A toy company wants a tabletop foosball table for families without room for a full-size one. Two children aged six and up play face to face, standing at a low table or kneeling on the floor. They slide and twist rods that carry small footballers. Play should never stop because the ball lies where nobody can kick it. A scored ball must stay out of play until a player takes it out by hand from outside the table. The score is kept on the table itself, without batteries.

The game is used indoors in dry rooms. Children lean on it, pull at every part and twist hard. It is carried by one person, and it is delivered knocked down for an adult to put together with hand tools and no glue. It must meet the toy safety standard EN 71-1.

| Target | Limit |
|---|---|
| Yearly volume | 50,000 |
| Cabinet length | 760 mm at most |
| Cabinet width, without rods | 390 mm at most |
| Height, figures in any position | 260 mm at most |
| Width over handles, all pulled out | 750 mm at most |
| Height of the hands above the surface | 150 to 210 mm |
| Mass | 4.5 kg at most |
| Ball at rest on the field | always in reach of a figure |
| Force to slide a rod | 3 N at most |
| Child leaning anywhere on a long side's top edge | 200 N down, no tipping or damage |
| Pull on any small part | 90 N |
| Hand pressing on the field, or on the middle of a rod | 100 N |
| Twist at a handle | 2 Nm |
| Shots on goal up to 5 m/s | 9 in 10 stay in |
| Score | a match to 7 goals |
| Factory cost, packed | 15 euros at most |

## Design

**1. No dead spots on the field**

The ball is 36 mm across and the rod axes lie 52 mm above the field, so a ball's centre is 34 mm below them. A figure's foot sweeps a radius of 44.6 mm. It touches a ball whose centre is up to 52 mm along the field from the rod, since √(62.6² − 34²) = 52.6 mm. Rods could therefore stand 105 mm apart.

The lower limit comes from two figures kicked level toward each other: 2 × 44.6 = 89.2 mm. I choose a pitch of 91 mm. Six rods then fit a field 560 mm long. Eight would add 182 mm and make the cabinet 872 mm long, over the 760 mm limit.

Across the field, each rod carries three figures 95 mm apart. The stroke is 83 mm and a foot is nearly 14 mm wide, so each foot covers almost 97 mm and the tracks overlap. The outer foot reaches 143 mm from the middle. A ball against the side has its centre at 138 mm.

**2. A light cabinet at hand height**

The hands need 150 to 210 mm, so the rods lie 189 mm above the table. Sides that run down to the table would add 2 × 690 × 98 × 12 mm of board, about 1.2 kg. Four tapered legs do the job for 0.38 kg. The sides are therefore 112 mm deep, with two M6 bolts to each leg.

The legs splay outward until the feet reach 300 mm from the middle. 200 N at the very end of a side then gives 9 Nm, against 12.9 Nm from the game's own weight. Upright legs would end at 267 mm, and the game would tip: 15.6 Nm against 11.5 Nm. Across the game, the top edge lies at most 12 mm outside the feet: 2.4 Nm against 6.7 Nm.

Sides and legs are MDF faced with wood-grain foil. Solid timber would need finishing, which the cost limit does not allow, and a dry room suits MDF. The sides are 12 mm thick, which takes a 4.5 mm groove for the field and a bush from each face. The end boards are 9 mm poplar plywood, faced with the same foil. It costs more than MDF, but saves 1.23 dm³ × 0.25 kg/dm³ = 0.31 kg. With MDF the game would weigh 4.69 kg, over the limit of 4.5 kg.

The field is 3 mm MDF, held in grooves on all four edges. A pine brace of 20 × 28 mm supports its middle and ties the sides together, where a rod's blow would spread them.

**3. End units that take a screw**

Each end is a box, open below: goal wall, top board, sloping board and end wall, mitred and glued round two plywood cheeks. Screwing the sides straight into the 9 mm boards is simpler, but a 6 mm screw would leave 1.5 mm of board on each side of it. The 22 mm cheeks give each screw 18 mm of hold.

**4. A goal that keeps the ball**

A shelf behind the goal at field level would let the ball roll back. A chute to midfield would need two more channels about 280 mm long, and their mass. I use a pocket inside each end unit.

- The goal mouth is 110 × 53 mm, and its sill lies 0.5 mm below the field.
- The last 5 mm of the field and the 9 mm sill slope down, 2.5 mm in all with the step between them, so the ball rolls on into the pocket. On a level sill it could stop out of reach, as a keeper's foot reaches no further than the goal wall.
- A hood leaning 42° from vertical turns a level shot down.
- The floor is 48 mm below the field and dished 6 mm, so the ball rolls to the middle.
- The outer opening is 88 × 40 mm. Its lower edge lies about 21 mm above the floor, higher than the ball's centre, so the ball stays in until two fingers lift it out.

**5. Rods that slide, turn and survive a lean**

The worst load is 100 N at mid-span, over 324 mm between panel centres: 100 × 324 / 4 = 8,100 Nmm. A steel tube of 8 × 1.2 mm has a section modulus of 38 mm³, which gives 212 MPa. The middle figure's screw hole is at the same place. With the figures level, it lies in the most stressed wall and cuts the modulus to about 27 mm³, giving 300 MPa against a yield of 355. A solid rod would be stronger, but six of them add 0.6 kg.

PP bushes guide the rods with at least 0.3 mm of play on the bare steel. One bush shape serves all 24 places. Rubber rings outside the outer figures meet the inner bushes and end the stroke before a handle or cap reaches the cabinet. It stops 14.5 mm from its bush, which leaves a finger 12 mm even with the 5 mm ring squeezed to half. Rods 8 mm shorter at each end would leave only 6.5 mm.

**6. Figures, handles and caps that stay on**

A figure is one ABS moulding, fixed by a tapping screw from behind that enters one wall of the tube. Slots from behind core out its thick places. One mould in four colours serves all 900,000 a year.

The handle is one PP moulding. Its screw passes through the neck and both tube walls, so it carries twist and pull. A soft LDPE cap with a barb hooks into a groove at the rod's other end.

**7. Counting goals without numbers to lose**

An ABS slider clips round a strip at each end of the table. It has ten places 19 mm apart, zero to nine, and two springy leaves hold it where it is put. A block at each end of the strip stops it.

**8. Making 50,000 a year**

| Pieces | Process | What it asks of the shape |
|---|---|---|
| Sides, legs, cheeks | routed and drilled from sheet | stock thickness, rounded groove ends |
| End boards | sawn as mitred strips, openings and sloping sills routed, edges sanded free of splinters | one section along the length |
| Edge bands | cut from ABS strip, bent hot, glued | generous corners |
| Field, brace | sawn, the field's slopes routed | play in the grooves |
| Rods | tube sawn, turned, cross-drilled, chrome plated | room for plating in the bushes |
| Plastic pieces | injection moulded | draft, walls near 2 mm, coring |
| Bumpers | die cut from rubber sheet | one thickness |

Bought parts are furniture screws 6 × 30 and 6 × 50, M6 × 35 bolts with large washers and lock nuts, tapping screws and wood screws. All cabinet screws take a 4 mm key.

**9. Order of assembly**

In the factory:
1. Glue the score strip to the loose top board, thread on the slider, and screw on the blocks from below.
2. Glue cheeks and pocket to the goal wall, drive the cheek screws, then add end wall, top board and sloping board.
3. Band each side, press in its bushes and bolt on two legs.
4. Fit figures and bumpers to the rods.
5. Weld the two moulded halves of the ball.

At home:
1. Screw both end units to one side, and slide in the field.
2. Enter the six rods, then fit and screw on the second side.
3. Screw in the brace from both sides.
4. Press on handles and caps, and drive the handle screws.

**10. Check against the brief**

| Target | Verdict |
|---|---|
| Volume | met: every process suits 50,000 a year |
| Length | met: 690 mm |
| Width without rods | met: 346 mm over the bolt heads |
| Height | met: 234 mm with a foot swung up |
| Width over handles | met: 683 mm |
| Hand height | met: 189 mm |
| Mass | not shown yet: estimate 4.38 kg against 4.5 kg, to be confirmed on the scales |
| Ball in reach | met between the goal walls, also midway between rods; in a goal mouth the ball rolls down into the pocket |
| Sliding force | to be tested; estimate 0.5 N |
| 200 N lean | no tipping: 9 Nm against 12.9 Nm at the very end of a side; damage to be tested |
| 90 N pull | missed by a bush at its loosest fit, at about 50 N; other parts to be tested |
| 100 N on the field | to be tested |
| 100 N on a rod | to be tested; 300 MPa nominal against 355, but more at the edge of the screw hole, where the peak must be worked out before release |
| 2 Nm twist | to be tested |
| Shots that stay in | to be tested |
| Score | met: nine goals |
| Knocked down, hand tools, no glue | met: a 4 mm key and a screwdriver |
| EN 71-1 | to be tested; at 36 mm the ball is a small ball, so the pack must carry that warning |
| Cost | not costed yet, which must be done against the 15 euros before release; served by faced MDF, shared moulds and one-piece handles and figures |

These weak spots stay open:

- **Mass.** The screwed brace, pockets and rubber bumpers cost weight, and I keep them for their function. The estimate is only 0.12 kg under the limit, so it must be redone with the densities of the boards as bought, and weight cut if it comes out over.
- **Field.** By the thin-plate formula, 100 N between brace and goal sags it about 13 mm (0.013 × 100 × 270² / 7,200), before the sheet stiffens. Its bending stress must be worked out; if that is too high, each half needs a brace of its own.
- **Handle screw.** At 2 Nm its tip presses on the PP with an estimated 26 MPa, close to yield. A thicker neck and a longer screw must lower this.
- **Bushes.** At the worst fit one may hold only about 50 N. The rod keeps a loose one captive. The sleeve's ribs must bite deeper, until pull tests show 90 N at the loosest fit.
- **Lively balls.** A very bouncy ball will leave the pocket more often. If more than one shot in ten comes back out, the pocket needs a soft lining.

For the buyer: the model that follows doesn't contain the deeper ribs of the bushes, or the handles' thicker necks and longer screws, yet. They must be in it before release, for the children's safety.

design.py (build123d, millimetres) builds the pieces and their assembly, and ends with product, the parts list, where each made piece names the folder of its shop programs. Its other words: bodies: what moves as one, the first standing still; joins: how the copies of a body hold; joints: a tree, each at 0 in the pose drawn; stops: copies that meet at the end of a range; order: each copy with the way it comes from, and how far; show: about six seconds of the product at work; carries: the load of its use; yearly: how many are made in a year; spec: the ratings, loads, sizes and flows of such a product.

FILE: design.py
"""Tabletop football table with six rods."""
from math import cos, radians, sin, tan

from build123d import *


# Fits of the moulded pieces
TIGHT, SLIP, PLAY = 0.1, 0.2, 0.3  # on diameter
DRAFT, LEAD_IN = 1, 10  # degrees

# Cabinet
LENGTH, WIDTH, HEIGHT = 690, 336, 210
SIDE_T, SIDE_Z, SIDE_R, BAND_T = 12, 98, 22, 1
INSIDE = WIDTH - 2 * SIDE_T
FIELD_Z = 137
FIELD_T, FIELD_LAP, GROOVE_W, GROOVE_DEPTH = 3, 4, 3.5, 4.5  # the field lies in grooves
GROOVE_Z = FIELD_Z - FIELD_T + GROOVE_W / 2
BRACE_W, BRACE_H, BRACE_R, BRACE_PILOT = 20, 28, 2, 42  # a brace under the field's middle is screwed between the sides
BRACE_Z = FIELD_Z - FIELD_T - BRACE_H / 2
LEG_X, LEG_TOP_W, LEG_FOOT_W, LEG_T = 267, 92, 57, 12
LEG_H, LEG_SPLAY = 133, 33  # the feet stand further out than the leg's top, so that a lean on a corner does not tip the game
BOLT_XS, BOLT_Z = (195, 248), 116
SCREW_X, SCREW_ZS = 311, (127, 179)
CLEAR_D, PILOT_D, SMALL_CLEAR_D = 6.6, 4, 3.2

GOAL_X, END_X, DECK_Z, KNEE_Z, SLOPE = 280, 344, 207, 160, 68
GOAL_W, GOAL_H, GOAL_R, SILL_Z = 110, 53, 4, FIELD_Z - 0.5
OPENING_W, OPENING_H, OPENING_Z = 88, 40, 131
RAMP_RUN, RAMP_DROP, RAMP_W = 5, 2, 94  # field and sill slope into the pocket, from this far in front of the goal wall
BOARD_T, CHEEK_T = 9, 22
TIE_Z, TIE_PILOT, TIE_DEPTH = 120, 2, 19  # a screw under the field ties each end cheek to the goal wall
POCKET_X, POCKET_W = GOAL_X + BOARD_T, END_X - GOAL_X - 2 * BOARD_T
END_CHEEK_Y = (INSIDE - CHEEK_T) / 2
SLOPE_W = (DECK_Z - KNEE_Z) / sin(radians(SLOPE))
DECK_W = END_X - GOAL_X - SLOPE_W * cos(radians(SLOPE))
DECK_MITRE, KNEE_MITRE = (BOARD_T * tan(radians(bend / 2)) for bend in (SLOPE, 90 - SLOPE))

# Ball pocket: a moulded tray between goal wall and end wall
POCKET_L, POCKET_T, POCKET_R, ROOF_Z = 116, 2, 4, 192
FLOOR_Z, DISH = 89, 6  # the floor lies too deep for a bounce to reach the opening, and rolls the ball to the middle
HOOD_PROUD, HOOD_Z, HOOD_LEAN = 9, 156, 42  # a hood over the opening turns a shot down
EAR_W, EAR_H, EAR_Z, STUD_D, STUD_L = 12, 40, 120, 4, 7  # two ears are glued to the goal wall, and a stud on each enters it
STUD_Y = (POCKET_L + EAR_W) / 2 + POCKET_T

# Rods, bushes, bumpers and caps
ROD_COUNT, ROD_PITCH, ROD_Z, ROD_D = 6, 91, 189, 8
ROD_WALL, ROD_CHAMFER = 1.2, 0.4  # a tube
MOUTH = 227  # from the middle figure to handle and cap, which leave room for a finger at the stroke's end
FLANGE_D, FLANGE_T, BOSS_D, BOSS_H = 20, 2, 12, 3
BUSH_HOLE_D, SLEEVE_L, BUSH_CHAMFER = 12, 5.8, 0.6  # a bush is pressed into each face of the panel
RIBS, RIB_D, RIB_H = 12, 12.6, 0.6  # the sleeve's ribs start with a ramp, and bite into the board
BUMPER_D, BUMPER_T = 20, 5
BUMPER_BORE = 7.5  # the rubber grips the rod
CAP_D, CAP_L, CAP_R = 13, 11.5, 2
CAP_DEPTH, CAP_SEAT, BARB_D, BARB_Z, BARB_LAND = 9, 3, 7.5, 3.8, 0.8  # a barb in the cap hooks into a groove round the rod
NOTCH_D, NOTCH_W, NOTCH_Z = 7.3, 2, 3
ROD_TIP = MOUTH + CAP_DEPTH

# Handle: lengths from its mouth
HANDLE_L, GRIP_D, GRIP_Z, GRIP_END_R = 73, 21.5, 26, 8
COLLAR_D, COLLAR_T, NECK_D, NECK_L = 25, 2.5, 16, 16
RINGS, RING_Z, RING_PITCH, RING_W, RING_DEPTH = 4, 28, 11.5, 2.4, 1
SLOTS = [(2, 1.8, 6.2), (6, 1.8, 2.6), (10, 2.8, 4)]  # y, width, floor: they leave fins, and a row of pads above and below
SPOT_Z, SPOT_R = 8, 8.5  # the screw's seat on the neck
SOCKET_L, SOCKET_SEAT, GUIDES, GUIDE_R = 68, 6, 4, 1.5  # the rod runs between straight ribs into a tight seat at the socket's floor
ROD_BUTT = MOUTH + SOCKET_L
PAD_D, TAPPING_CLEAR, STEEL_PILOT, PLASTIC_PILOT = 6.5, 3.1, 2.4, 2.3

# Figure: heights from the rod's axis
FIGURE_PITCH, FIGURE_SPOTS, FIGURE_W, HAND_D = 95, (-1, 0, 1), 23, 12
TORSO = [(-7.5, 11, 16), (-2, 13.5, 18), (5, 13.5, 19), (11.5, 10.5, 19), (15, 7, 9)]  # height, depth, width
LIMB = [(2.8, -40), (3.4, -30), (3.5, -27), (3.1, -26), (3.8, -16), (4.5, -15), (4.3, -5)]  # radius, height: sock, thigh, shorts
LIMB_Y, SLEEVE_Y, SLEEVE_Z, SLEEVE_R = 2.6, 6.4, 9, 4.8
THROAT_R, HEAD_Z, FACE_R, HAIR_Z, HAIR_R, NOSE_R = 3, 21.5, 4.5, 24, 5.2, 1
NECKLINE_X, NECKLINE_Z, NECKLINE_W, NECKLINE_LEAN = 6, 9, 7, 24
FOOT_W, FOOT_H, FOOT_BEVEL, TOE_L, HEEL_L, SOLE_Z = 14, 7.5, 2.5, 5.5, 4, -44.5
BACK_R = 7.5  # the screw's seat in the small of the back
SEAT_L = 12  # the bore fits the rod in its middle
# Slots from behind (y, z, length, width, floor) core out head, chest, legs and foot, which would sink
CORINGS = [(0, 23.5, 7, 1.6, 2), (3.8, 9.7, 7.4, 3, 2), (0, -24, 36, 2, 0), (0, -40.5, 4, 2.5, 2.5)]
REACH = INSIDE / 2 - BOSS_H - BUMPER_T - FIGURE_W / 2 - FIGURE_PITCH  # half a rod's stroke

# Scorers: heights from the top board
SCORER_X, BLOCK_Y, BLOCK_W, BLOCK_H, CROWN, EDGE_R = 299.5, 103, 18, 11.5, 1.5, 0.8
STRIP_W, STRIP_Z, STRIP_TOP = 13, 4, 7.5
PLACES, PLACE_PITCH, TICK_L, TICK_W, TICK_DEPTH = 10, 19, 8, 1.5, 0.4
BLOCK_WALL, STRIP_L, POST_D, POST_DEPTH = 2, 218, 6, 9  # each block is screwed on from below
KEEL_W, KEEL_L, PEG_Y, PEG_L = 3, 196, 35, 8  # the strip rests on a keel, whose two pegs are glued into the top board
SLIDER_L, SLIDER_W, SLIDER_WALL, SLIDER_Z, SLIDER_TOP, WINDOW_L = 17, 16.5, 1.5, 2.2, 10.5, 10
LEAF_X, LEAF_L, LEAF_W, LEAF_T, LEAF_SET = 3.3, 9, 2.2, 1, 0.3  # a friction leaf at each side of the keel
PIP_RISE, PIP_RAMP, LIP_W = 0.5, 30, 1.2  # each pip has a ramp both ways, so that the strip's end rides over it
TUNNEL_W = SLIDER_W - 2 * SLIDER_WALL
SCORE_REACH = BLOCK_Y - BLOCK_W / 2 - SLIDER_L / 2

# Ball
BALL_D = 36
BALL_WALL, BALL_STEP, RIDGE_H, RIDGE_W = 2.5, 1.5, 0.3, 0.35  # hollow halves, welded at a step by a ridge that melts

# Bought fasteners: M6 button heads to ISO 7380, washers to ISO 7093, lock nuts to ISO 7040
THREAD_D, KEY_AF, BUTTON_D, BUTTON_TOP_D, BUTTON_H, BUTTON_RIM = 6, 4, 10.5, 5, 3.3, 0.5
SCREW_FLANGE_D, SCREW_FLANGE_T = 15, 1.2
WASHER_D, WASHER_BORE, WASHER_T = 18, 6.4, 1.6
PAN_D, PAN_H = 5.5, 2.4
SCREW_L, BRACE_SCREW_L, BOLT_L, NUT_AF, NUT_HEX_H, NUT_CROWN_D, NUT_H = 30, 50, 35, 10, 5.2, 9.4, 7
TAPPING_D, FIGURE_SCREW_L, HANDLE_SCREW_L, SCORER_SCREW_L = 2.9, 9.5, 16, 16
POINT_D, FLAT_END_D = 0.6, 2.1  # the handle's screw has the flat end of ISO 7049 form F, since its hole opens under the fingers
WOOD_SCREW_D, WOOD_SCREW_L = 3, 25

ROD_POSES = [(20, -15), (-35, 12), (32, 0), (-29, 20), (24, -10), (-25, 22)]
SCORE_AT = (66.5, -77)
BALL_AT = (25, 36, FIELD_Z + BALL_D / 2)

# Hole patterns and outlines, each about its piece's origin
ROD_XS = [(k - (ROD_COUNT - 1) / 2) * ROD_PITCH for k in range(ROD_COUNT)]
BUSH_HOLES = [(x, ROD_Z - SIDE_Z) for x in ROD_XS]
SCREW_HOLES = [(s * SCREW_X, z - SIDE_Z) for s in (-1, 1) for z in SCREW_ZS]
BOLT_HOLES = [(s * x, BOLT_Z - SIDE_Z) for s in (-1, 1) for x in BOLT_XS]
BRACE_HOLE = (0, BRACE_Z - SIDE_Z)
LEG_HOLES = [(LEG_X - x, BOLT_Z) for x in BOLT_XS]
SCORER_HOLES = [(SCORER_X - GOAL_X, s * y) for s in (-1, 1) for y in (PEG_Y, BLOCK_Y)]
PILOT_HOLES = [(SCREW_X - POCKET_X, z - SIDE_Z) for z in SCREW_ZS]
TIE_HOLES = [(TIE_Z - SIDE_Z, s * END_CHEEK_Y) for s in (-1, 1)]
STUD_HOLES = [(EAR_Z - SIDE_Z, s * STUD_Y) for s in (-1, 1)]
SIDE_GROOVE_L = 2 * (GOAL_X + GROOVE_DEPTH)
LEG_OUTLINE = [(-LEG_SPLAY, 0), (LEG_FOOT_W - LEG_SPLAY, 0), (LEG_TOP_W, SIDE_Z), (LEG_TOP_W, LEG_H), (0, LEG_H), (0, SIDE_Z)]
RAMP_OUTLINE = [(-RAMP_RUN, 0), (BOARD_T, -RAMP_DROP), (BOARD_T, RAMP_DROP), (-RAMP_RUN, RAMP_DROP)]  # the room over the slope
CHEEK_H = DECK_Z - BOARD_T - SIDE_Z
CHEEK_OUTLINE = [(0, 0), (POCKET_W, 0), (POCKET_W, KNEE_Z - KNEE_MITRE - SIDE_Z),
                 (DECK_W - BOARD_T - DECK_MITRE, CHEEK_H), (0, CHEEK_H)]

UP = (Align.CENTER, Align.CENTER, Align.MIN)
DOWN = (Align.CENTER, Align.CENTER, Align.MAX)
STANDING = (Align.CENTER, Align.MIN)


def mitred(width, first, second):
    """Section of a board: its face runs from the origin, and its back is shorter by the two mitres."""
    return [(0, 0), (first, -BOARD_T), (width - second, -BOARD_T), (width, 0)]


GOAL_WALL = mitred(DECK_Z - SIDE_Z, 0, BOARD_T)
TOP_BOARD = mitred(DECK_W, BOARD_T, DECK_MITRE)
SLOPE_BOARD = mitred(SLOPE_W, DECK_MITRE, KNEE_MITRE)
END_WALL = mitred(KNEE_Z - SIDE_Z, KNEE_MITRE, 0)


def prism(outline, length, plane=Plane.XY):
    with BuildPart() as board:
        with BuildSketch(plane):
            Polygon(*outline, align=None)
        extrude(amount=length / 2, both=True)
    return board.part


def ring(outside, bore, thickness):
    with BuildPart() as disc:
        Cylinder(outside / 2, thickness, align=UP)
        Hole(bore / 2)
    return disc.part


def drafted(diameter, start, end, angle):
    """A round pin along z that has this diameter at start, and narrows toward end."""
    with BuildPart() as pin:
        with BuildSketch(Plane((0, 0, start), z_dir=(0, 0, end - start))):
            Circle(diameter / 2)
        extrude(amount=abs(end - start), taper=angle)
    return pin.part


def side_outline(inset):
    with BuildSketch() as outline:
        Rectangle(LENGTH - 2 * inset, HEIGHT - SIDE_Z - inset, align=STANDING)
        fillet(outline.vertices().group_by(Axis.Y)[-1], SIDE_R - inset)
    return outline.sketch


def make_side_panel():
    """Its inner face is at z = 0."""
    with BuildPart() as panel:
        extrude(side_outline(BAND_T), -SIDE_T)
        with BuildSketch(), Locations((0, GROOVE_Z - SIDE_Z)):
            SlotCenterToCenter(SIDE_GROOVE_L, GROOVE_W)
        extrude(amount=-GROOVE_DEPTH, mode=Mode.SUBTRACT)
        with Locations(*BUSH_HOLES):
            Hole(BUSH_HOLE_D / 2)
        with Locations(*SCREW_HOLES, *BOLT_HOLES, BRACE_HOLE):
            Hole(CLEAR_D / 2)
    return panel.part


def make_edge_band():
    """A plastic lipping over the raw MDF of the side's top and ends."""
    with BuildPart() as band:
        with BuildSketch():
            add(side_outline(0))
            add(side_outline(BAND_T), mode=Mode.SUBTRACT)
        extrude(amount=-SIDE_T)
    return band.part


def make_leg():
    with BuildPart() as leg:
        add(prism(LEG_OUTLINE, LEG_T))
        with Locations(*LEG_HOLES):
            Hole(CLEAR_D / 2)
    return leg.part


def make_field():
    with BuildPart() as field:
        Box(2 * (GOAL_X + FIELD_LAP), INSIDE + 2 * FIELD_LAP, FIELD_T)
        with Locations((0, 0, FIELD_T / 2)), PolarLocations(GOAL_X, 2):
            add(prism(RAMP_OUTLINE, RAMP_W, Plane.XZ), mode=Mode.SUBTRACT)
    return field.part


def make_brace():
    with BuildPart() as brace:
        with BuildSketch(Plane.XZ):
            RectangleRounded(BRACE_W, BRACE_H, BRACE_R)
        extrude(amount=INSIDE / 2, both=True)
        with Locations(*brace.faces().filter_by(Axis.Y)):
            Hole(PILOT_D / 2, BRACE_PILOT)
    return brace.part


def make_goal_wall():
    with BuildPart() as wall:
        add(prism(GOAL_WALL, INSIDE, Plane.XZ))
        with Locations((GROOVE_Z - SIDE_Z, 0)):
            Box(GROOVE_W, INSIDE, GROOVE_DEPTH, align=DOWN, mode=Mode.SUBTRACT)
        with BuildSketch(), Locations((SILL_Z + GOAL_H / 2 - SIDE_Z, 0)):
            RectangleRounded(GOAL_H, GOAL_W, GOAL_R)
        extrude(amount=-BOARD_T, mode=Mode.SUBTRACT)
        with Locations(Pos(X=SILL_Z - SIDE_Z) * Rot(Y=90)):
            add(prism(RAMP_OUTLINE, RAMP_W, Plane.XZ), mode=Mode.SUBTRACT)
        with Locations(*TIE_HOLES):
            CounterSinkHole(SMALL_CLEAR_D / 2, WOOD_SCREW_D, counter_sink_angle=90)
        with Locations(*STUD_HOLES):
            Hole(STUD_D / 2)
    return wall.part


def make_top_board():
    with BuildPart() as top:
        add(prism(TOP_BOARD, INSIDE, Plane.XZ))
        with Locations(*SCORER_HOLES):
            Hole(SMALL_CLEAR_D / 2)
    return top.part


def make_slope_board():
    return prism(SLOPE_BOARD, INSIDE, Plane.XZ)


def make_end_wall():
    with BuildPart() as wall:
        add(prism(END_WALL, INSIDE, Plane.XZ))
        with BuildSketch(), Locations((KNEE_Z - OPENING_Z, 0)):
            SlotOverall(OPENING_W, OPENING_H, rotation=90)
        extrude(amount=-BOARD_T, mode=Mode.SUBTRACT)
    return wall.part


def make_end_cheek():
    """Closes an end unit, and takes the cabinet screws in its face."""
    with BuildPart() as cheek:
        add(prism(CHEEK_OUTLINE, CHEEK_T))
        with Locations(*PILOT_HOLES):
            Hole(PILOT_D / 2)
        with Locations(Plane((0, TIE_Z - SIDE_Z, 0), z_dir=(-1, 0, 0))):
            Hole(TIE_PILOT / 2, TIE_DEPTH)
    return cheek.part


def pocket_body(wall):
    """The room of a pocket, grown by a wall. It is open to the goal wall at x = 0, and under its hood to the end wall."""
    y, top, lean = POCKET_L / 2 + wall, ROOF_Z + wall, radians(HOOD_LEAN)
    x, lintel, knee = POCKET_W - HOOD_PROUD + wall, OPENING_Z + OPENING_H / 2 + wall, HOOD_Z + wall * tan(lean / 2)
    with BuildPart() as body:
        with BuildSketch(Plane.YZ) as section:
            with BuildLine():
                sides = Polyline((-y, FLOOR_Z + DISH - wall), (-y, top), (y, top), (y, FLOOR_Z + DISH - wall))
                ThreePointArc(sides @ 0, (0, FLOOR_Z - wall), sides @ 1)
            make_face()
            fillet(section.vertices(), POCKET_R + wall)
        extrude(amount=POCKET_W, taper=DRAFT)
        with BuildSketch(Plane.XZ):
            Polygon((POCKET_W, lintel), (POCKET_W, top), (x - (top - knee) * tan(lean), top), (x, knee), (x, lintel + SLIP), align=None)
        extrude(amount=POCKET_L, both=True, mode=Mode.SUBTRACT)
    return body.part


def make_pocket():
    with BuildPart() as pocket:
        add(pocket_body(POCKET_T))
        with BuildSketch(Plane.YZ), Locations((0, EAR_Z)):
            RectangleRounded(2 * STUD_Y + EAR_W, EAR_H, POCKET_R)
        extrude(amount=POCKET_T)
        with Locations(Plane((0, 0, EAR_Z), x_dir=(0, 1, 0), z_dir=(-1, 0, 0))), GridLocations(2 * STUD_Y, 0, 2, 1):
            add(drafted(STUD_D - TIGHT, 0, STUD_L, DRAFT / 2))
        add(pocket_body(0), mode=Mode.SUBTRACT)
    return pocket.part


def bush_bore():
    return drafted(ROD_D + PLAY, BOSS_H - BUSH_CHAMFER, -SLEEVE_L, -DRAFT / 2)


def make_bush():
    """Its flange lies on the panel at z = 0. The boss of an inner one takes the bumper's blow."""
    r, bore, lead = BUSH_HOLE_D / 2, (ROD_D + PLAY) / 2, 2 * BUSH_CHAMFER - SLEEVE_L
    with BuildPart() as bush:
        with BuildSketch(Plane.YZ) as profile:
            Polygon((0, -SLEEVE_L), (r - BUSH_CHAMFER, -SLEEVE_L), (r + lead * tan(radians(DRAFT / 2)), lead), (r, 0),
                    (FLANGE_D / 2, 0), (FLANGE_D / 2, FLANGE_T), (BOSS_D / 2, FLANGE_T), (BOSS_D / 2, BOSS_H),
                    (bore + BUSH_CHAMFER, BOSS_H), (bore, BOSS_H - BUSH_CHAMFER), (0, BOSS_H - BUSH_CHAMFER), align=None)
            fillet(profile.vertices().group_by(Axis.X)[-1].sort_by(Axis.Y)[-1], EDGE_R)
        revolve(axis=Axis.Z)
        with BuildSketch(), PolarLocations(RIB_D / 2 - RIB_H, RIBS):
            RegularPolygon(RIB_H, 3)
        extrude(amount=lead)
        with BuildSketch(Plane.YZ), Locations((r, lead)):
            Polygon((0, 0), (RIB_H, 0), (RIB_H, 2 * RIB_H), align=None)
        revolve(axis=Axis.Z, mode=Mode.SUBTRACT)
        add(bush_bore(), mode=Mode.SUBTRACT)
    return bush.part


def make_rod():
    """The middle figure sits at z = 0, the handle on the upper end. A figure's screw enters one wall, level with the axis."""
    with BuildPart() as rod:
        with Locations((0, 0, -ROD_TIP)):
            Cylinder(ROD_D / 2, ROD_TIP + ROD_BUTT, align=UP)
        chamfer(rod.edges().filter_by(GeomType.CIRCLE), ROD_CHAMFER)
        Hole(ROD_D / 2 - ROD_WALL)
        with Locations((0, 0, -MOUTH - NOTCH_Z - NOTCH_W / 2)):
            add(ring(CAP_D, NOTCH_D, NOTCH_W), mode=Mode.SUBTRACT)
        with BuildSketch(Plane.YZ), Locations(*[(0, n * FIGURE_PITCH) for n in FIGURE_SPOTS]):
            Circle(STEEL_PILOT / 2)
        extrude(amount=-ROD_D, mode=Mode.SUBTRACT)
        with BuildSketch(Plane.YZ), Locations((0, MOUTH + SPOT_Z)):
            Circle(STEEL_PILOT / 2)
        extrude(amount=ROD_D, both=True, mode=Mode.SUBTRACT)
    return rod.part


def figure_bores():
    """The two halves of the bore: a straight seat in the middle, which opens toward each hand."""
    with BuildPart() as bore:
        Cylinder((ROD_D + TIGHT) / 2, SEAT_L / 2, align=UP)
        add(drafted(ROD_D + TIGHT, SEAT_L / 2, 2 * FIGURE_W, -DRAFT / 2))
    return [Rot(X=angle) * bore.part for angle in (90, -90)]

def make_figure():
    """It faces +x, and the rod runs along y."""
    with BuildPart() as limb:
        with BuildSketch(Plane.YZ):
            Polygon((0, LIMB[0][1]), *LIMB, (0, LIMB[-1][1]), align=None)
        revolve(axis=Axis.Z)
    with BuildPart() as figure:
        for z, depth, width in TORSO:
            with BuildSketch(Plane.XY.offset(z)):
                Ellipse(width / 2, depth / 2, rotation=90)
        loft()
        with GridLocations(0, 2 * LIMB_Y, 1, 2):
            add(limb.part)
        # Sleeves, and hands round the rod
        with GridLocations(0, 2 * SLEEVE_Y, 1, 2), Locations(Rot(Z=90)):
            Cylinder(SLEEVE_R, SLEEVE_Z, align=UP)
            with Locations((0, 0, SLEEVE_Z)):
                Sphere(SLEEVE_R, arc_size1=0, align=UP)
        with BuildSketch(Plane.YZ) as hands:
            Trapezoid(FIGURE_W, HAND_D / 2, 90 - 2 * DRAFT, align=STANDING)
            fillet(hands.vertices().group_by(Axis.Y)[-1], EDGE_R)
        revolve(axis=Axis.Y)
        # Neck, head, hair, nose and neckline
        with Locations(Rot(Z=90)):
            Cylinder(THROAT_R, HEAD_Z, align=UP)
            for z, radius in ((HEAD_Z, FACE_R), (HAIR_Z, HAIR_R)):
                with Locations((0, 0, z)):
                    Sphere(radius)
        with Locations((FACE_R - NOSE_R / 4, 0, HEAD_Z)):
            Sphere(NOSE_R, rotation=(0, 90, 0))
        with BuildSketch(Pos(NECKLINE_X, 0, NECKLINE_Z) * Rot(Y=-NECKLINE_LEAN) * Plane.YZ.location):
            Polygon((0, 0), (NECKLINE_W / 2, NECKLINE_W), (-NECKLINE_W / 2, NECKLINE_W), align=None)
        extrude(amount=NECKLINE_X, dir=(1, 0, 0), mode=Mode.SUBTRACT)
        # Block foot, bevelled toward the sole at toe and heel
        for way, length in ((1, TOE_L), (-1, HEEL_L)):
            with BuildSketch(Plane.YZ), Locations((0, SOLE_Z)):
                RectangleRounded(FOOT_W, FOOT_H, EDGE_R, align=STANDING)
            extrude(amount=way * length, taper=DRAFT)
            with BuildSketch(Plane.XZ), Locations((way * length, SOLE_Z)):
                Polygon((-way * FOOT_BEVEL, 0), (0, 0), (0, 2 * FOOT_BEVEL), align=None)
            extrude(amount=FOOT_W, both=True, mode=Mode.SUBTRACT)
        # The screw's seat and hole, the bore, and the coring
        with Locations(Rot(Y=-90)):
            add(drafted(PAD_D, BACK_R, 0, -DRAFT))
            add(drafted(TAPPING_CLEAR, 0, BACK_R, -DRAFT / 2), mode=Mode.SUBTRACT)
        add(figure_bores(), mode=Mode.SUBTRACT)
        for y, z, length, width, floor in CORINGS:
            with BuildSketch(Plane.YZ.offset(floor)), Locations((-y, z), (y, z)):
                SlotOverall(length, width, rotation=90)
            extrude(amount=-HAND_D, taper=-DRAFT, mode=Mode.SUBTRACT)
    return figure.part


def handle_socket():
    with BuildPart() as socket:
        add(drafted(ROD_D + SLIP, SOCKET_L - SOCKET_SEAT, -NECK_L, -DRAFT / 2))
        with Locations((0, 0, COLLAR_T)), PolarLocations((ROD_D + TIGHT) / 2 + GUIDE_R, GUIDES):
            Cylinder(GUIDE_R, SOCKET_L, align=UP, mode=Mode.SUBTRACT)
        Cylinder((ROD_D - TIGHT / 2) / 2, SOCKET_L, align=UP)
    return socket.part

def make_handle():
    """Collar, neck and barrel, with the mouth at z = 0. The screw enters from -x, and passes through the neck and both walls of the rod."""
    r, lean = GRIP_D / 2, COLLAR_D / 2 * tan(radians(2 * DRAFT))
    with BuildPart() as handle:
        with BuildSketch(Plane.YZ) as profile:
            with BuildLine():
                Polyline((r, GRIP_Z), (r, HANDLE_L), (0, HANDLE_L), (0, 0), (COLLAR_D / 2, lean),
                         (COLLAR_D / 2, COLLAR_T), (NECK_D / 2, COLLAR_T + lean), (NECK_D / 2, NECK_L))
                TangentArc((r, GRIP_Z), (NECK_D / 2, NECK_L), tangent=(0, -1))
            make_face()
            fillet(profile.vertices().group_by(Axis.Y)[-1].sort_by(Axis.X)[-1], GRIP_END_R)
            fillet(profile.vertices().group_by(Axis.X)[-1], EDGE_R)
            with Locations(*[(r, RING_Z + k * RING_PITCH) for k in range(RINGS)]):
                Polygon((-RING_DEPTH, 0), (RING_DEPTH, -RING_W), (RING_DEPTH, RING_W), align=None, mode=Mode.SUBTRACT)
        revolve(axis=Axis.Z)
        with BuildSketch(Plane.XY.offset(NECK_L)), PolarLocations(0, 2):
            for y, width, floor in SLOTS:
                with Locations((floor, -y), (floor, y)):
                    Polygon((0, width / 2), (0, -width / 2), (r, -width / 2 - SLIP), (r, width / 2 + SLIP), align=None)
        extrude(amount=HANDLE_L, mode=Mode.SUBTRACT)
        with Locations(Plane((0, 0, SPOT_Z), z_dir=(-1, 0, 0))):
            add(drafted(PAD_D, SPOT_R, 0, -DRAFT))
            for diameter, end in ((TAPPING_CLEAR, NECK_D), (PLASTIC_PILOT, -NECK_D)):
                add(drafted(diameter, 0, end, -DRAFT / 2), mode=Mode.SUBTRACT)
        add(handle_socket(), mode=Mode.SUBTRACT)
    return handle.part


def make_end_cap():
    """A long ramp leads the rod in under the barb, whose steep back holds it."""
    seat, crest, mouth = (ROD_D - TIGHT) / 2, BARB_D / 2, (ROD_D + PLAY) / 2
    ramp = BARB_Z - BARB_LAND - (mouth - crest) / tan(radians(LEAD_IN))
    with BuildPart() as cap:
        add(drafted(CAP_D, 0, CAP_L, DRAFT))
        fillet(cap.edges().sort_by(Axis.Z)[-1], CAP_R)
        with BuildSketch(Plane.XZ):
            Polygon((0, 0), (mouth + TIGHT, 0), (mouth, ramp), (crest, BARB_Z - BARB_LAND), (crest, BARB_Z),
                    (seat + TIGHT / 4, BARB_Z + TIGHT), (seat, CAP_DEPTH - CAP_SEAT), (seat, CAP_DEPTH), (0, CAP_DEPTH), align=None)
        revolve(axis=Axis.Z, mode=Mode.SUBTRACT)
    return cap.part


def make_bumper():
    return ring(BUMPER_D, BUMPER_BORE, BUMPER_T)


def make_score_strip():
    """Its keel holds it clear of the top board, so that the slider can hook under both edges."""
    with BuildPart() as strip:
        with BuildSketch(Plane.XY.offset(STRIP_Z)):
            Rectangle(STRIP_W, STRIP_L)
        extrude(amount=STRIP_TOP - STRIP_Z, taper=DRAFT)
        fillet(strip.edges().filter_by(Axis.Y).group_by(Axis.Z)[-1], EDGE_R)
        with BuildSketch(Plane.XY.offset(STRIP_TOP)), GridLocations(0, PLACE_PITCH, 1, PLACES):
            SlotOverall(TICK_L, TICK_W)
        extrude(amount=-TICK_DEPTH, mode=Mode.SUBTRACT)
        with BuildSketch(Plane.XY.offset(STRIP_Z)):
            SlotOverall(KEEL_L, KEEL_W, rotation=90)
        extrude(amount=-STRIP_Z, taper=DRAFT)
        with GridLocations(0, 2 * PEG_Y, 1, 2):
            add(drafted(SMALL_CLEAR_D, STRIP_Z, -PEG_L, DRAFT / 2))
        with GridLocations(0, 2 * BLOCK_Y, 1, 2):
            add(drafted(POST_D + 2 * PLAY, STRIP_Z, STRIP_TOP, -DRAFT), mode=Mode.SUBTRACT)
    return strip.part


def crowned(width, length, base, top):
    """A drafted block with an arched top."""
    radius = (width ** 2 / 4 + CROWN ** 2) / (2 * CROWN)
    with BuildPart() as block:
        with BuildSketch(Plane.XY.offset(base)):
            RectangleRounded(width, length, 1.5 * EDGE_R)
        extrude(amount=top - base + CROWN, taper=DRAFT)
        with Locations((0, 0, top - radius)):
            Cylinder(radius, 2 * length, rotation=(90, 0, 0), mode=Mode.INTERSECT)
    return block.part


def block_room():
    """The hollow of a score block, with the notch for the strip toward -y."""
    inner = BLOCK_W - 2 * BLOCK_WALL
    with BuildPart() as room:
        add(crowned(inner, inner, 0, BLOCK_H - BLOCK_WALL))
        with BuildSketch(Plane.XZ):
            Trapezoid(STRIP_W + 2 * PLAY, STRIP_TOP + SLIP, 90 - DRAFT, align=STANDING)
        extrude(amount=BLOCK_W)
    return room.part


def make_score_block():
    """Its post passes through the strip, and is screwed down on the top board."""
    with BuildPart() as block:
        add(crowned(BLOCK_W, BLOCK_W, 0, BLOCK_H))
        fillet(block.faces().sort_by(Axis.Z)[-1].edges(), EDGE_R)
        add(block_room(), mode=Mode.SUBTRACT)
        add(drafted(POST_D, 0, BLOCK_H - BLOCK_WALL / 2, -DRAFT / 2))
        add(drafted(PLASTIC_PILOT, 0, POST_DEPTH, DRAFT / 2), mode=Mode.SUBTRACT)
    return block.part


def slider_tunnel():
    with BuildPart() as tunnel:
        with BuildSketch(Plane.XZ), Locations((0, SLIDER_Z)):
            Trapezoid(TUNNEL_W, STRIP_TOP - SLIDER_Z, 90 - DRAFT, align=STANDING)
        extrude(amount=SLIDER_L, both=True)
    return tunnel.part


def slider_window():
    with BuildPart() as window:
        with BuildSketch(Plane.XY.offset(SLIDER_Z)):
            Rectangle(TUNNEL_W, WINDOW_L)
        extrude(amount=SLIDER_TOP, taper=-DRAFT)
    return window.part


def make_slider():
    """A clip round the strip. The leaves under its window stand as moulded, so that their pips press on the strip."""
    root, eaves = TUNNEL_W / 2 - LEAF_X + LEAF_W / 2, STRIP_Z + LEAF_SET - PIP_RISE - SLIDER_Z
    with BuildPart() as pip:
        with BuildSketch(Plane.YZ):
            Rectangle(LEAF_W, eaves, align=STANDING)
            with Locations((0, eaves)):
                Trapezoid(LEAF_W, PIP_RISE, PIP_RAMP, align=STANDING)
        extrude(amount=LEAF_W / 2, both=True)
    with BuildPart() as slider:
        add(crowned(SLIDER_W, SLIDER_L, SLIDER_Z, SLIDER_TOP))
        add([slider_tunnel(), slider_window()], mode=Mode.SUBTRACT)
        with Locations((0, 0, SLIDER_Z)), PolarLocations(0, 2):
            with Locations((TUNNEL_W / 2, 0)):
                Box(2 * LIP_W, LEAF_L, SLIDER_WALL, align=UP)
            with Locations(((TUNNEL_W - root) / 2, (SLIDER_WALL - LEAF_L) / 2)):
                Box(root, SLIDER_WALL, SLIDER_WALL, align=UP)
            with Locations((LEAF_X, 0)):
                Box(LEAF_W, LEAF_L, LEAF_T, align=UP)
            with Locations((LEAF_X, (LEAF_L - LEAF_W) / 2)):
                add(pip.part)
    return slider.part


def ball_shell():
    with BuildPart() as shell:
        Sphere(BALL_D / 2)
        Sphere(BALL_D / 2 - BALL_WALL, mode=Mode.SUBTRACT)
        split(bisect_by=Plane.XY)
    return shell.part


def make_ball_top():
    """The ridge on its spigot stands as moulded: it melts into the other half as they close."""
    inner, outer = BALL_D / 2 - BALL_WALL, (BALL_D - BALL_WALL - PLAY) / 2
    with BuildPart() as half:
        add(ball_shell())
        with Locations((0, 0, -BALL_STEP)):
            add(ring(2 * outer, 2 * inner, BALL_STEP))
        with BuildSketch(Plane.XZ), Locations(((inner + outer) / 2, -BALL_STEP)):
            Polygon((-RIDGE_W / 2, 0), (0, -RIDGE_H), (RIDGE_W / 2, 0), align=None)
        revolve(axis=Axis.Z)
    return half.part


def make_ball_bottom():
    with BuildPart() as half:
        add(ball_shell())
        Cylinder((BALL_D - BALL_WALL) / 2, BALL_STEP, align=UP, mode=Mode.SUBTRACT)
    return half.part


def button_screw(length, rim_d, rim_t):
    with BuildPart() as screw:
        with BuildSketch(Plane.XZ):
            with BuildLine():
                dome = Polyline((BUTTON_TOP_D / 2, BUTTON_H), (0, BUTTON_H), (0, rim_t), (BUTTON_D / 2, rim_t))
                RadiusArc(dome @ 0, dome @ 1, THREAD_D)
            make_face()
        revolve(axis=Axis.Z)
        Cylinder(rim_d / 2, rim_t, align=UP)
        Cylinder(THREAD_D / 2, length, align=DOWN)
        chamfer(screw.edges().sort_by(Axis.Z)[0], THREAD_D / 10)
        with BuildSketch(Plane.XY.offset(BUTTON_H)):
            RegularPolygon(KEY_AF / 2, 6, major_radius=False)
        extrude(amount=-KEY_AF / 2, mode=Mode.SUBTRACT)
    return screw.part


def make_cabinet_screw():
    return button_screw(SCREW_L, SCREW_FLANGE_D, SCREW_FLANGE_T)


def make_brace_screw():
    return button_screw(BRACE_SCREW_L, SCREW_FLANGE_D, SCREW_FLANGE_T)


def make_leg_bolt():
    return button_screw(BOLT_L, BUTTON_D, BUTTON_RIM)


def make_washer():
    return ring(WASHER_D, WASHER_BORE, WASHER_T)


def make_nut():
    with BuildPart() as nut:
        with BuildSketch():
            RegularPolygon(NUT_AF / 2, 6, major_radius=False)
        extrude(amount=NUT_HEX_H)
        Cylinder(NUT_CROWN_D / 2, NUT_H, align=UP)
        Hole(THREAD_D / 2)
    return nut.part


def pan_screw(length, end_d=POINT_D):
    with BuildPart() as screw:
        Cylinder(PAN_D / 2, PAN_H, align=UP)
        fillet(screw.edges().sort_by(Axis.Z)[-1], PAN_H / 2)
        Cylinder(TAPPING_D / 2, length, align=DOWN)
        chamfer(screw.edges().sort_by(Axis.Z)[0], (TAPPING_D - end_d) / 2)
        with Locations((0, 0, PAN_H)), PolarLocations(0, 2, angular_range=180):
            Box(TAPPING_D, TAPPING_D / 4, PAN_H / 2, align=DOWN, mode=Mode.SUBTRACT)
    return screw.part


def make_figure_screw():
    return pan_screw(FIGURE_SCREW_L)


def make_handle_screw():
    return pan_screw(HANDLE_SCREW_L, FLAT_END_D)


def make_scorer_screw():
    return pan_screw(SCORER_SCREW_L)


def make_cheek_screw():
    with BuildPart() as screw:
        Cone(WOOD_SCREW_D / 2, WOOD_SCREW_D, WOOD_SCREW_D / 2, align=DOWN)
        Cylinder(WOOD_SCREW_D / 2, WOOD_SCREW_L, align=DOWN)
        chamfer(screw.edges().sort_by(Axis.Z)[0], 0.4 * WOOD_SCREW_D)
        with PolarLocations(0, 2, angular_range=180):
            Box(WOOD_SCREW_D, WOOD_SCREW_D / 4, WOOD_SCREW_D / 3, align=DOWN, mode=Mode.SUBTRACT)
    return screw.part


# Places: left and right end, near and far side (z into the cabinet), rods (z toward the handle, x the way of attack)
ENDS = [Rot(Z=180), Rot(Z=0)]
SIDES = [end * Location((0, INSIDE / 2, SIDE_Z), (90, 0, 0)) for end in ENDS]
RODS = [Pos(x, shift, ROD_Z) * Rot(Y=lean) * Rot(Z=180 * (k % 2)) * Rot(X=90)
        for k, (x, (shift, lean)) in enumerate(zip(ROD_XS, ROD_POSES))]
SCORERS = [Pos(s * SCORER_X, 0, DECK_Z) for s in (-1, 1)]
KEEPERS = {(0, 0): "White keeper", (ROD_COUNT - 1, 0): "Blue keeper"}
LINE_UP = [(k, n, KEEPERS.get((k, n), "Red figure" if k % 2 else "Yellow figure"))
           for k in range(ROD_COUNT) for n in FIGURE_SPOTS]  # rod, spot on it, shirt


def team(name):
    return [RODS[k] * Pos(Z=n * FIGURE_PITCH) * Rot(X=-90) for k, n, shirt in LINE_UP if shirt == name]


if __name__ == "__main__":
    side_panel, edge_band, leg = make_side_panel(), make_edge_band(), make_leg()
    goal_wall, top_board, slope_board, end_wall = make_goal_wall(), make_top_board(), make_slope_board(), make_end_wall()
    end_cheek, pocket, brace_screw = make_end_cheek(), make_pocket(), make_brace_screw()
    screw, bolt, washer, nut, tie = make_cabinet_screw(), make_leg_bolt(), make_washer(), make_nut(), make_cheek_screw()
    bush, rod, bumper, figure, figure_screw = make_bush(), make_rod(), make_bumper(), make_figure(), make_figure_screw()
    handle, handle_screw, end_cap = make_handle(), make_handle_screw(), make_end_cap()
    strip, block, slider, scorer_screw = make_score_strip(), make_score_block(), make_slider(), make_scorer_screw()
    over, outer = Rot(X=180), Location((0, 0, -SIDE_T), (180, 0, 0))
    bolts = [side * Pos(*hole) for side in SIDES for hole in BOLT_HOLES]
    assembly = Compound(children=[
        *[side * side_panel for side in SIDES],  # Side panel
        *[side * edge_band for side in SIDES],  # Edge band
        *[side * Pos(s * LEG_X, -SIDE_Z, LEG_T / 2) * Rot(Y=90 + 90 * s) * leg for side in SIDES for s in (-1, 1)],  # Leg
        Pos(Z=FIELD_Z - FIELD_T / 2) * make_field(),  # Field-1
        Pos(Z=BRACE_Z) * make_brace(),  # Brace-1
        *[end * Pos(GOAL_X, 0, SIDE_Z) * Rot(Y=-90) * goal_wall for end in ENDS],  # Goal wall
        *[end * Pos(GOAL_X, 0, DECK_Z) * top_board for end in ENDS],  # Top board
        *[end * Pos(GOAL_X + DECK_W, 0, DECK_Z) * Rot(Y=SLOPE) * slope_board for end in ENDS],  # Slope board
        *[end * Pos(END_X, 0, KNEE_Z) * Rot(Y=90) * end_wall for end in ENDS],  # End wall
        *[end * Pos(POCKET_X, s * END_CHEEK_Y, SIDE_Z) * Rot(X=90) * end_cheek for end in ENDS for s in (-1, 1)],  # End cheek
        *[end * Pos(X=POCKET_X) * pocket for end in ENDS],  # Pocket
        *[end * Pos(GOAL_X, y, TIE_Z) * Rot(Y=-90) * tie for end in ENDS for _, y in TIE_HOLES],  # Cheek screw
        *[side * Pos(*hole) * outer * screw for side in SIDES for hole in SCREW_HOLES],  # Cabinet screw
        *[side * Pos(*BRACE_HOLE) * outer * brace_screw for side in SIDES],  # Brace screw
        *[place * outer * Pos(Z=WASHER_T) * bolt for place in bolts],  # Leg bolt
        *[place * face * washer for face in (outer, Pos(Z=LEG_T)) for place in bolts],  # Washer
        *[place * Pos(Z=LEG_T + WASHER_T) * nut for place in bolts],  # Nut
        *[side * Pos(*hole) * face * bush for face in (Pos(), outer) for side in SIDES for hole in BUSH_HOLES],  # Bush
        *[place * rod for place in RODS],  # Rod
        *[place * figure for place in team("Yellow figure")],  # Yellow figure
        *[place * figure for place in team("Red figure")],  # Red figure
        *[place * figure for place in team("White keeper")],  # White keeper
        *[place * figure for place in team("Blue keeper")],  # Blue keeper
        *[RODS[k] * Pos(-BACK_R, 0, n * FIGURE_PITCH) * Rot(Y=-90) * figure_screw for k, n, _ in LINE_UP],  # Figure screw
        *[place * way * Pos(Z=FIGURE_PITCH + FIGURE_W / 2) * bumper for place in RODS for way in (over, Pos())],  # Bumper
        *[place * Pos(Z=MOUTH) * handle for place in RODS],  # Handle
        *[place * Pos(-SPOT_R, 0, MOUTH + SPOT_Z) * Rot(Y=-90) * handle_screw for place in RODS],  # Handle screw
        *[place * over * Pos(Z=MOUTH) * end_cap for place in RODS],  # End cap
        *[place * strip for place in SCORERS],  # Score strip
        *[place * end * Pos(Y=BLOCK_Y) * block for place in SCORERS for end in ENDS],  # Score block
        *[place * end * Pos(0, BLOCK_Y, -BOARD_T) * over * scorer_screw for place in SCORERS for end in ENDS],  # Scorer screw
        *[place * Pos(Y=y) * slider for place, y in zip(SCORERS, SCORE_AT)],  # Slider
        Pos(*BALL_AT) * make_ball_top(),  # Ball top-1
        Pos(*BALL_AT) * over * make_ball_bottom(),  # Ball bottom-1
    ])


def copies(name, count, lot):
    """The names in one lot of so many copies."""
    return [f"{name}-{lot * count + n + 1}" for n in range(count)]


def figures(rod_index):
    """The figures on one rod, from its cap to its handle."""
    shirts = [shirt for _, _, shirt in LINE_UP]
    return [f"{shirt}-{shirts[:i + 1].count(shirt)}" for i, (k, _, shirt) in enumerate(LINE_UP) if k == rod_index]


def put(names, way, travel=40):
    return {"put": names, "from": list(way), "travel": travel}


def made(folder, material, finish, **more):
    return {"folder": folder, "material": material, "finish": finish, **more}


def furniture_screw(name, length, grams):
    return {"bought": name, "material": "steel", "finish": "blackened steel", "grams": grams,
            "threads": [{"male": True, "d": THREAD_D, "pitch": -2.5, "from": [0, 0, 0], "to": [0, 0, -length]}]}


ABOVE, BELOW, NEAR, FAR = (0, 0, 1), (0, 0, -1), (0, -1, 0), (0, 1, 0)
bodies, joins, joints, stops, groups, fittings = {"frame": []}, [], [], [], [], []

for k, s in enumerate((-1, 1)):
    n = k + 1
    goal, deck, slope, wall = boards = [f"{name}-{n}" for name in ("Goal wall", "Top board", "Slope board", "End wall")]
    # A scorer, fixed to the top board while that is still loose
    blocks, ends = copies("Score block", 2, k), [-SCORE_REACH - SCORE_AT[k], SCORE_REACH - SCORE_AT[k]]
    bodies[f"slider {n}"] = [f"Slider-{n}"]
    joins.append([f"Score strip-{n}", deck, "glue"])
    joints.append({"name": f"score{n}", "type": "slide", "on": "frame", "moves": f"slider {n}", "axis": FAR, "range": ends,
                   "at": [s * SCORER_X, SCORE_AT[k], DECK_Z + STRIP_TOP], "holds_by": [f"Slider-{n}", f"Score strip-{n}"]})
    stops += [{"joint": f"score{n}", "at": at, "between": [f"Slider-{n}", b]} for at, b in zip(ends, blocks)]
    groups.append({"group": f"deck {n}", "steps": [
        {"put": [deck]}, put([f"Score strip-{n}"], ABOVE), put([f"Slider-{n}"], (0, -s, 0), 60), put(blocks, ABOVE),
        put(copies("Scorer screw", 2, k), BELOW)]})
    # An end unit, glued and screwed in the factory
    cheeks = copies("End cheek", 2, k)
    joins += [[a, b, "glue"] for a in cheeks for b in boards] + [[a, b, "glue"] for a, b in zip(boards, boards[1:])]
    joins.append([f"Pocket-{n}", goal, "glue"])
    groups.append({"group": f"end {n}", "steps": [
        {"put": [goal]}, put([*cheeks, f"Pocket-{n}"], (s, 0, 0)), put(copies("Cheek screw", 2, k), (-s, 0, 0)), put([wall], (s, 0, 0)),
        put([f"@deck {n}"], ABOVE), put([slope], (s * sin(radians(SLOPE)), 0, cos(radians(SLOPE))))]})
    # A side with its band, bushes and legs
    panel, outside, inside = f"Side panel-{n}", (0, s, 0), (0, -s, 0)
    inner_bushes, outer_bushes = copies("Bush", ROD_COUNT, k), copies("Bush", ROD_COUNT, k + 2)
    joins += [[f"Edge band-{n}", panel, "glue"]] + [[a, panel, "press"] for a in inner_bushes + outer_bushes]
    groups.append({"group": f"side {n}", "steps": [
        {"put": [panel]}, put([f"Edge band-{n}"], ABOVE, 120), put(inner_bushes, inside), put(outer_bushes, outside),
        put(copies("Leg", 2, k), inside), put(copies("Washer", 4, k), outside), put(copies("Leg bolt", 4, k), outside),
        put(copies("Washer", 4, k + 2), inside), put(copies("Nut", 4, k), inside)]})

for k, (shift, lean) in enumerate(ROD_POSES):
    # A rod set: it turns freely, and slides until a bumper meets a bush
    n, s = k + 1, 1 if k % 2 else -1  # s: the handle's side
    men, screws, bumpers = figures(k), copies("Figure screw", len(FIGURE_SPOTS), k), copies("Bumper", 2, k)[::s]
    bushes = copies("Bush", ROD_COUNT, 0)[-n], copies("Bush", ROD_COUNT, 1)[k]
    pressed = [f"Handle-{n}", f"End cap-{n}", *bumpers]
    ends, behind = [-REACH - shift, REACH - shift], Vector(cos(radians(lean)), 0, -sin(radians(lean))) * s
    bodies[f"rod {n}"] = [f"Rod-{n}", f"Handle screw-{n}", *pressed, *men, *screws]
    joins += [[a, f"Rod-{n}", "press"] for a in pressed] + [[f"End cap-{n}", f"Rod-{n}", "snap"]]
    joints.append({"name": f"rod{n}", "type": "turn-slide", "on": "frame", "moves": f"rod {n}", "axis": FAR, "range": ends,
                   "at": [ROD_XS[k], 0, ROD_Z], "holds_by": "hand"})
    stops += [{"joint": f"rod{n}.slide", "at": at, "between": [a, b]} for at, a, b in zip(ends, bumpers, bushes)]
    groups.append({"group": f"rod set {n}", "steps": [
        {"put": [f"Rod-{n}"]}, put(men, (0, -s, 0), 2 * MOUTH), put(screws, behind, 20),
        put(bumpers[:1], NEAR, MOUTH), put(bumpers[1:], FAR, MOUTH)]})
    fittings += [put([f"Handle-{n}"], (0, s, 0), 80), put([f"Handle screw-{n}"], behind, 20), put([f"End cap-{n}"], (0, -s, 0))]

LANE, SHOT = {"rod1.slide": -30, "rod2.slide": 20, "rod3.slide": -45}, BALL_AT[0] + POCKET_X + POCKET_W / 4
bodies["ball"] = ["Ball top-1", "Ball bottom-1"]
joins.append([*bodies["ball"], "weld"])  # ultrasonic
joints.append({"name": "ball", "type": "slide", "on": "frame", "moves": "ball", "at": BALL_AT, "axis": [-1, 0, 0],
               "range": [0, SHOT], "loose": True, "after": LANE})
groups.append({"group": "ball", "steps": [{"put": ["Ball bottom-1"]}, put(["Ball top-1"], ABOVE)]})

FOIL = "teak"  # the boards are bought faced with wood-grain foil
SHIRTS = {"Yellow figure": "#f2d016", "Red figure": "#d81e32", "White keeper": "white", "Blue keeper": "#2a80dc"}
product = {
    "name": "Tabletop football table",
    "yearly": 50000,

    "pieces": {
        "Side panel": made("side_panel", "MDF", FOIL),
        "Edge band": made("edge_band", "ABS", "#5c5860 plastic"),
        "Leg": made("leg", "MDF", FOIL),
        "Field": made("field", "MDF", "#3c9460 paint"),
        "Brace": made("brace", "pine", "pine"),
        "Goal wall": made("goal_wall", "plywood", FOIL),  # the four end boards are of poplar, which is light
        "Top board": made("top_board", "plywood", FOIL),
        "Slope board": made("slope_board", "plywood", FOIL),
        "End wall": made("end_wall", "plywood", FOIL),
        "End cheek": made("end_cheek", "plywood", "plywood"),
        "Pocket": made("pocket", "HIPS", "#3e3424 plastic"),
        "Bush": made("bush", "PP", "black plastic"),
        "Rod": made("rod", "structural steel S355", "chrome"),
        **{shirt: made("figure", "ABS", f"{colour} plastic") for shirt, colour in SHIRTS.items()},
        "Bumper": made("bumper", "rubber EPDM", "black rubber"),
        "Handle": made("handle", "PP", "black plastic"),
        "End cap": made("end_cap", "LDPE", "black plastic"),
        "Score strip": made("score_strip", "ABS", "#e03a3c plastic"),
        "Score block": made("score_block", "ABS", "#2444a8 plastic"),
        "Slider": made("slider", "ABS", "#2444a8 plastic", flexible=True),  # only its leaves bend
        "Ball top": made("ball_top", "ABS", "white plastic"),
        "Ball bottom": made("ball_bottom", "ABS", "white plastic"),
        "Cabinet screw": furniture_screw("furniture screw 6 x 30, flanged socket head", SCREW_L, 7),
        "Brace screw": furniture_screw("furniture screw 6 x 50, flanged head, 4 mm key", BRACE_SCREW_L, 10),
        "Leg bolt": {"bought": "ISO7380 M6x35", "finish": "blackened steel"},
        "Washer": {"bought": "large washer ISO 7093 6.4 x 18 x 1.6", "material": "steel", "finish": "blackened steel", "grams": 2.8},
        "Cheek screw": {"bought": "WOOD 3x25"},
        "Nut": {"bought": "ISO7040 M6"},
        "Figure screw": {"bought": "TAPPING 2.9x9.5"},
        "Handle screw": {"bought": "pan head tapping screw ISO 7049 ST2.9 x 16 F, flat end", "material": "steel", "finish": "blackened steel", "grams": 1,
                         "threads": [{"male": True, "d": TAPPING_D, "pitch": -1.1, "from": [0, 0, 0], "to": [0, 0, -HANDLE_SCREW_L]}]},
        "Scorer screw": {"bought": "TAPPING 2.9x16"},
    },
    "bodies": bodies,
    "joins": joins,
    "joints": joints,
    "stops": stops,
    "order": [
        *groups,
        {"put": ["@side 2"]}, put(["@end 1"], NEAR), put(["@end 2"], NEAR), put(copies("Cabinet screw", 4, 1), FAR),
        put(["Field-1"], NEAR, WIDTH), *[put([f"@rod set {k + 1}"], NEAR, MOUTH) for k in range(ROD_COUNT)],
        put(["@side 1"], NEAR, MOUTH), put(copies("Cabinet screw", 4, 0), NEAR),
        put(["Brace-1"], BELOW), put(["Brace screw-1"], NEAR, 60), put(["Brace screw-2"], FAR, 60),
        *fittings,
        put(["@ball"], (-0.3, 0, 1), 100),
    ],
    "show": [
        {"move": {**LANE, "rod4.turn": -70, "rod5.slide": -50, "rod6.slide": 45}, "seconds": 1.2},
        {"move": {"rod4.slide": 65, "rod5.turn": -350}, "seconds": 1.2},
        {"move": {"rod4.turn": -26}, "seconds": 0.2, "steady": True},
        {"move": {"rod4.turn": 20, "ball": 60}, "seconds": 0.2, "steady": True},
        {"move": {"ball": SHOT}, "seconds": 1, "steady": True},
        {"move": {"rod1.slide": 15, "rod1.turn": -30, "rod4.turn": 0}, "seconds": 0.8},
        {"move": {"score1": -PLACE_PITCH, "rod2.turn": 360, "rod3.slide": 0, "rod6.slide": 0}, "seconds": 1.4},
    ],
    "carries": [{"on": ["Side panel-1", "Side panel-2"], "newtons": 200}],
    "spec": {"size": [LENGTH, None, DECK_Z + BLOCK_H], "grams": 4500,
             "work": [{"drive": "rod3.slide", "by": "hand", "out": "rod3.slide", "travel": 2 * REACH},
                      {"drive": "score1", "by": "finger", "out": "score1", "travel": (PLACES - 1) * PLACE_PITCH}],
             "loads": [{"on": "Handle-1", "newtons": 90, "way": NEAR}, {"on": "End cap-1", "newtons": 90, "way": FAR},
                       {"on": "Score block-1", "newtons": 90, "way": ABOVE}, {"on": "Score strip-1", "newtons": 90, "way": ABOVE},
                       {"on": "Field-1", "newtons": 100, "way": BELOW}, {"on": "Rod-3", "newtons": 100, "way": BELOW},
                       {"joint": "rod3.turn", "newton_metres": 2}]},
}
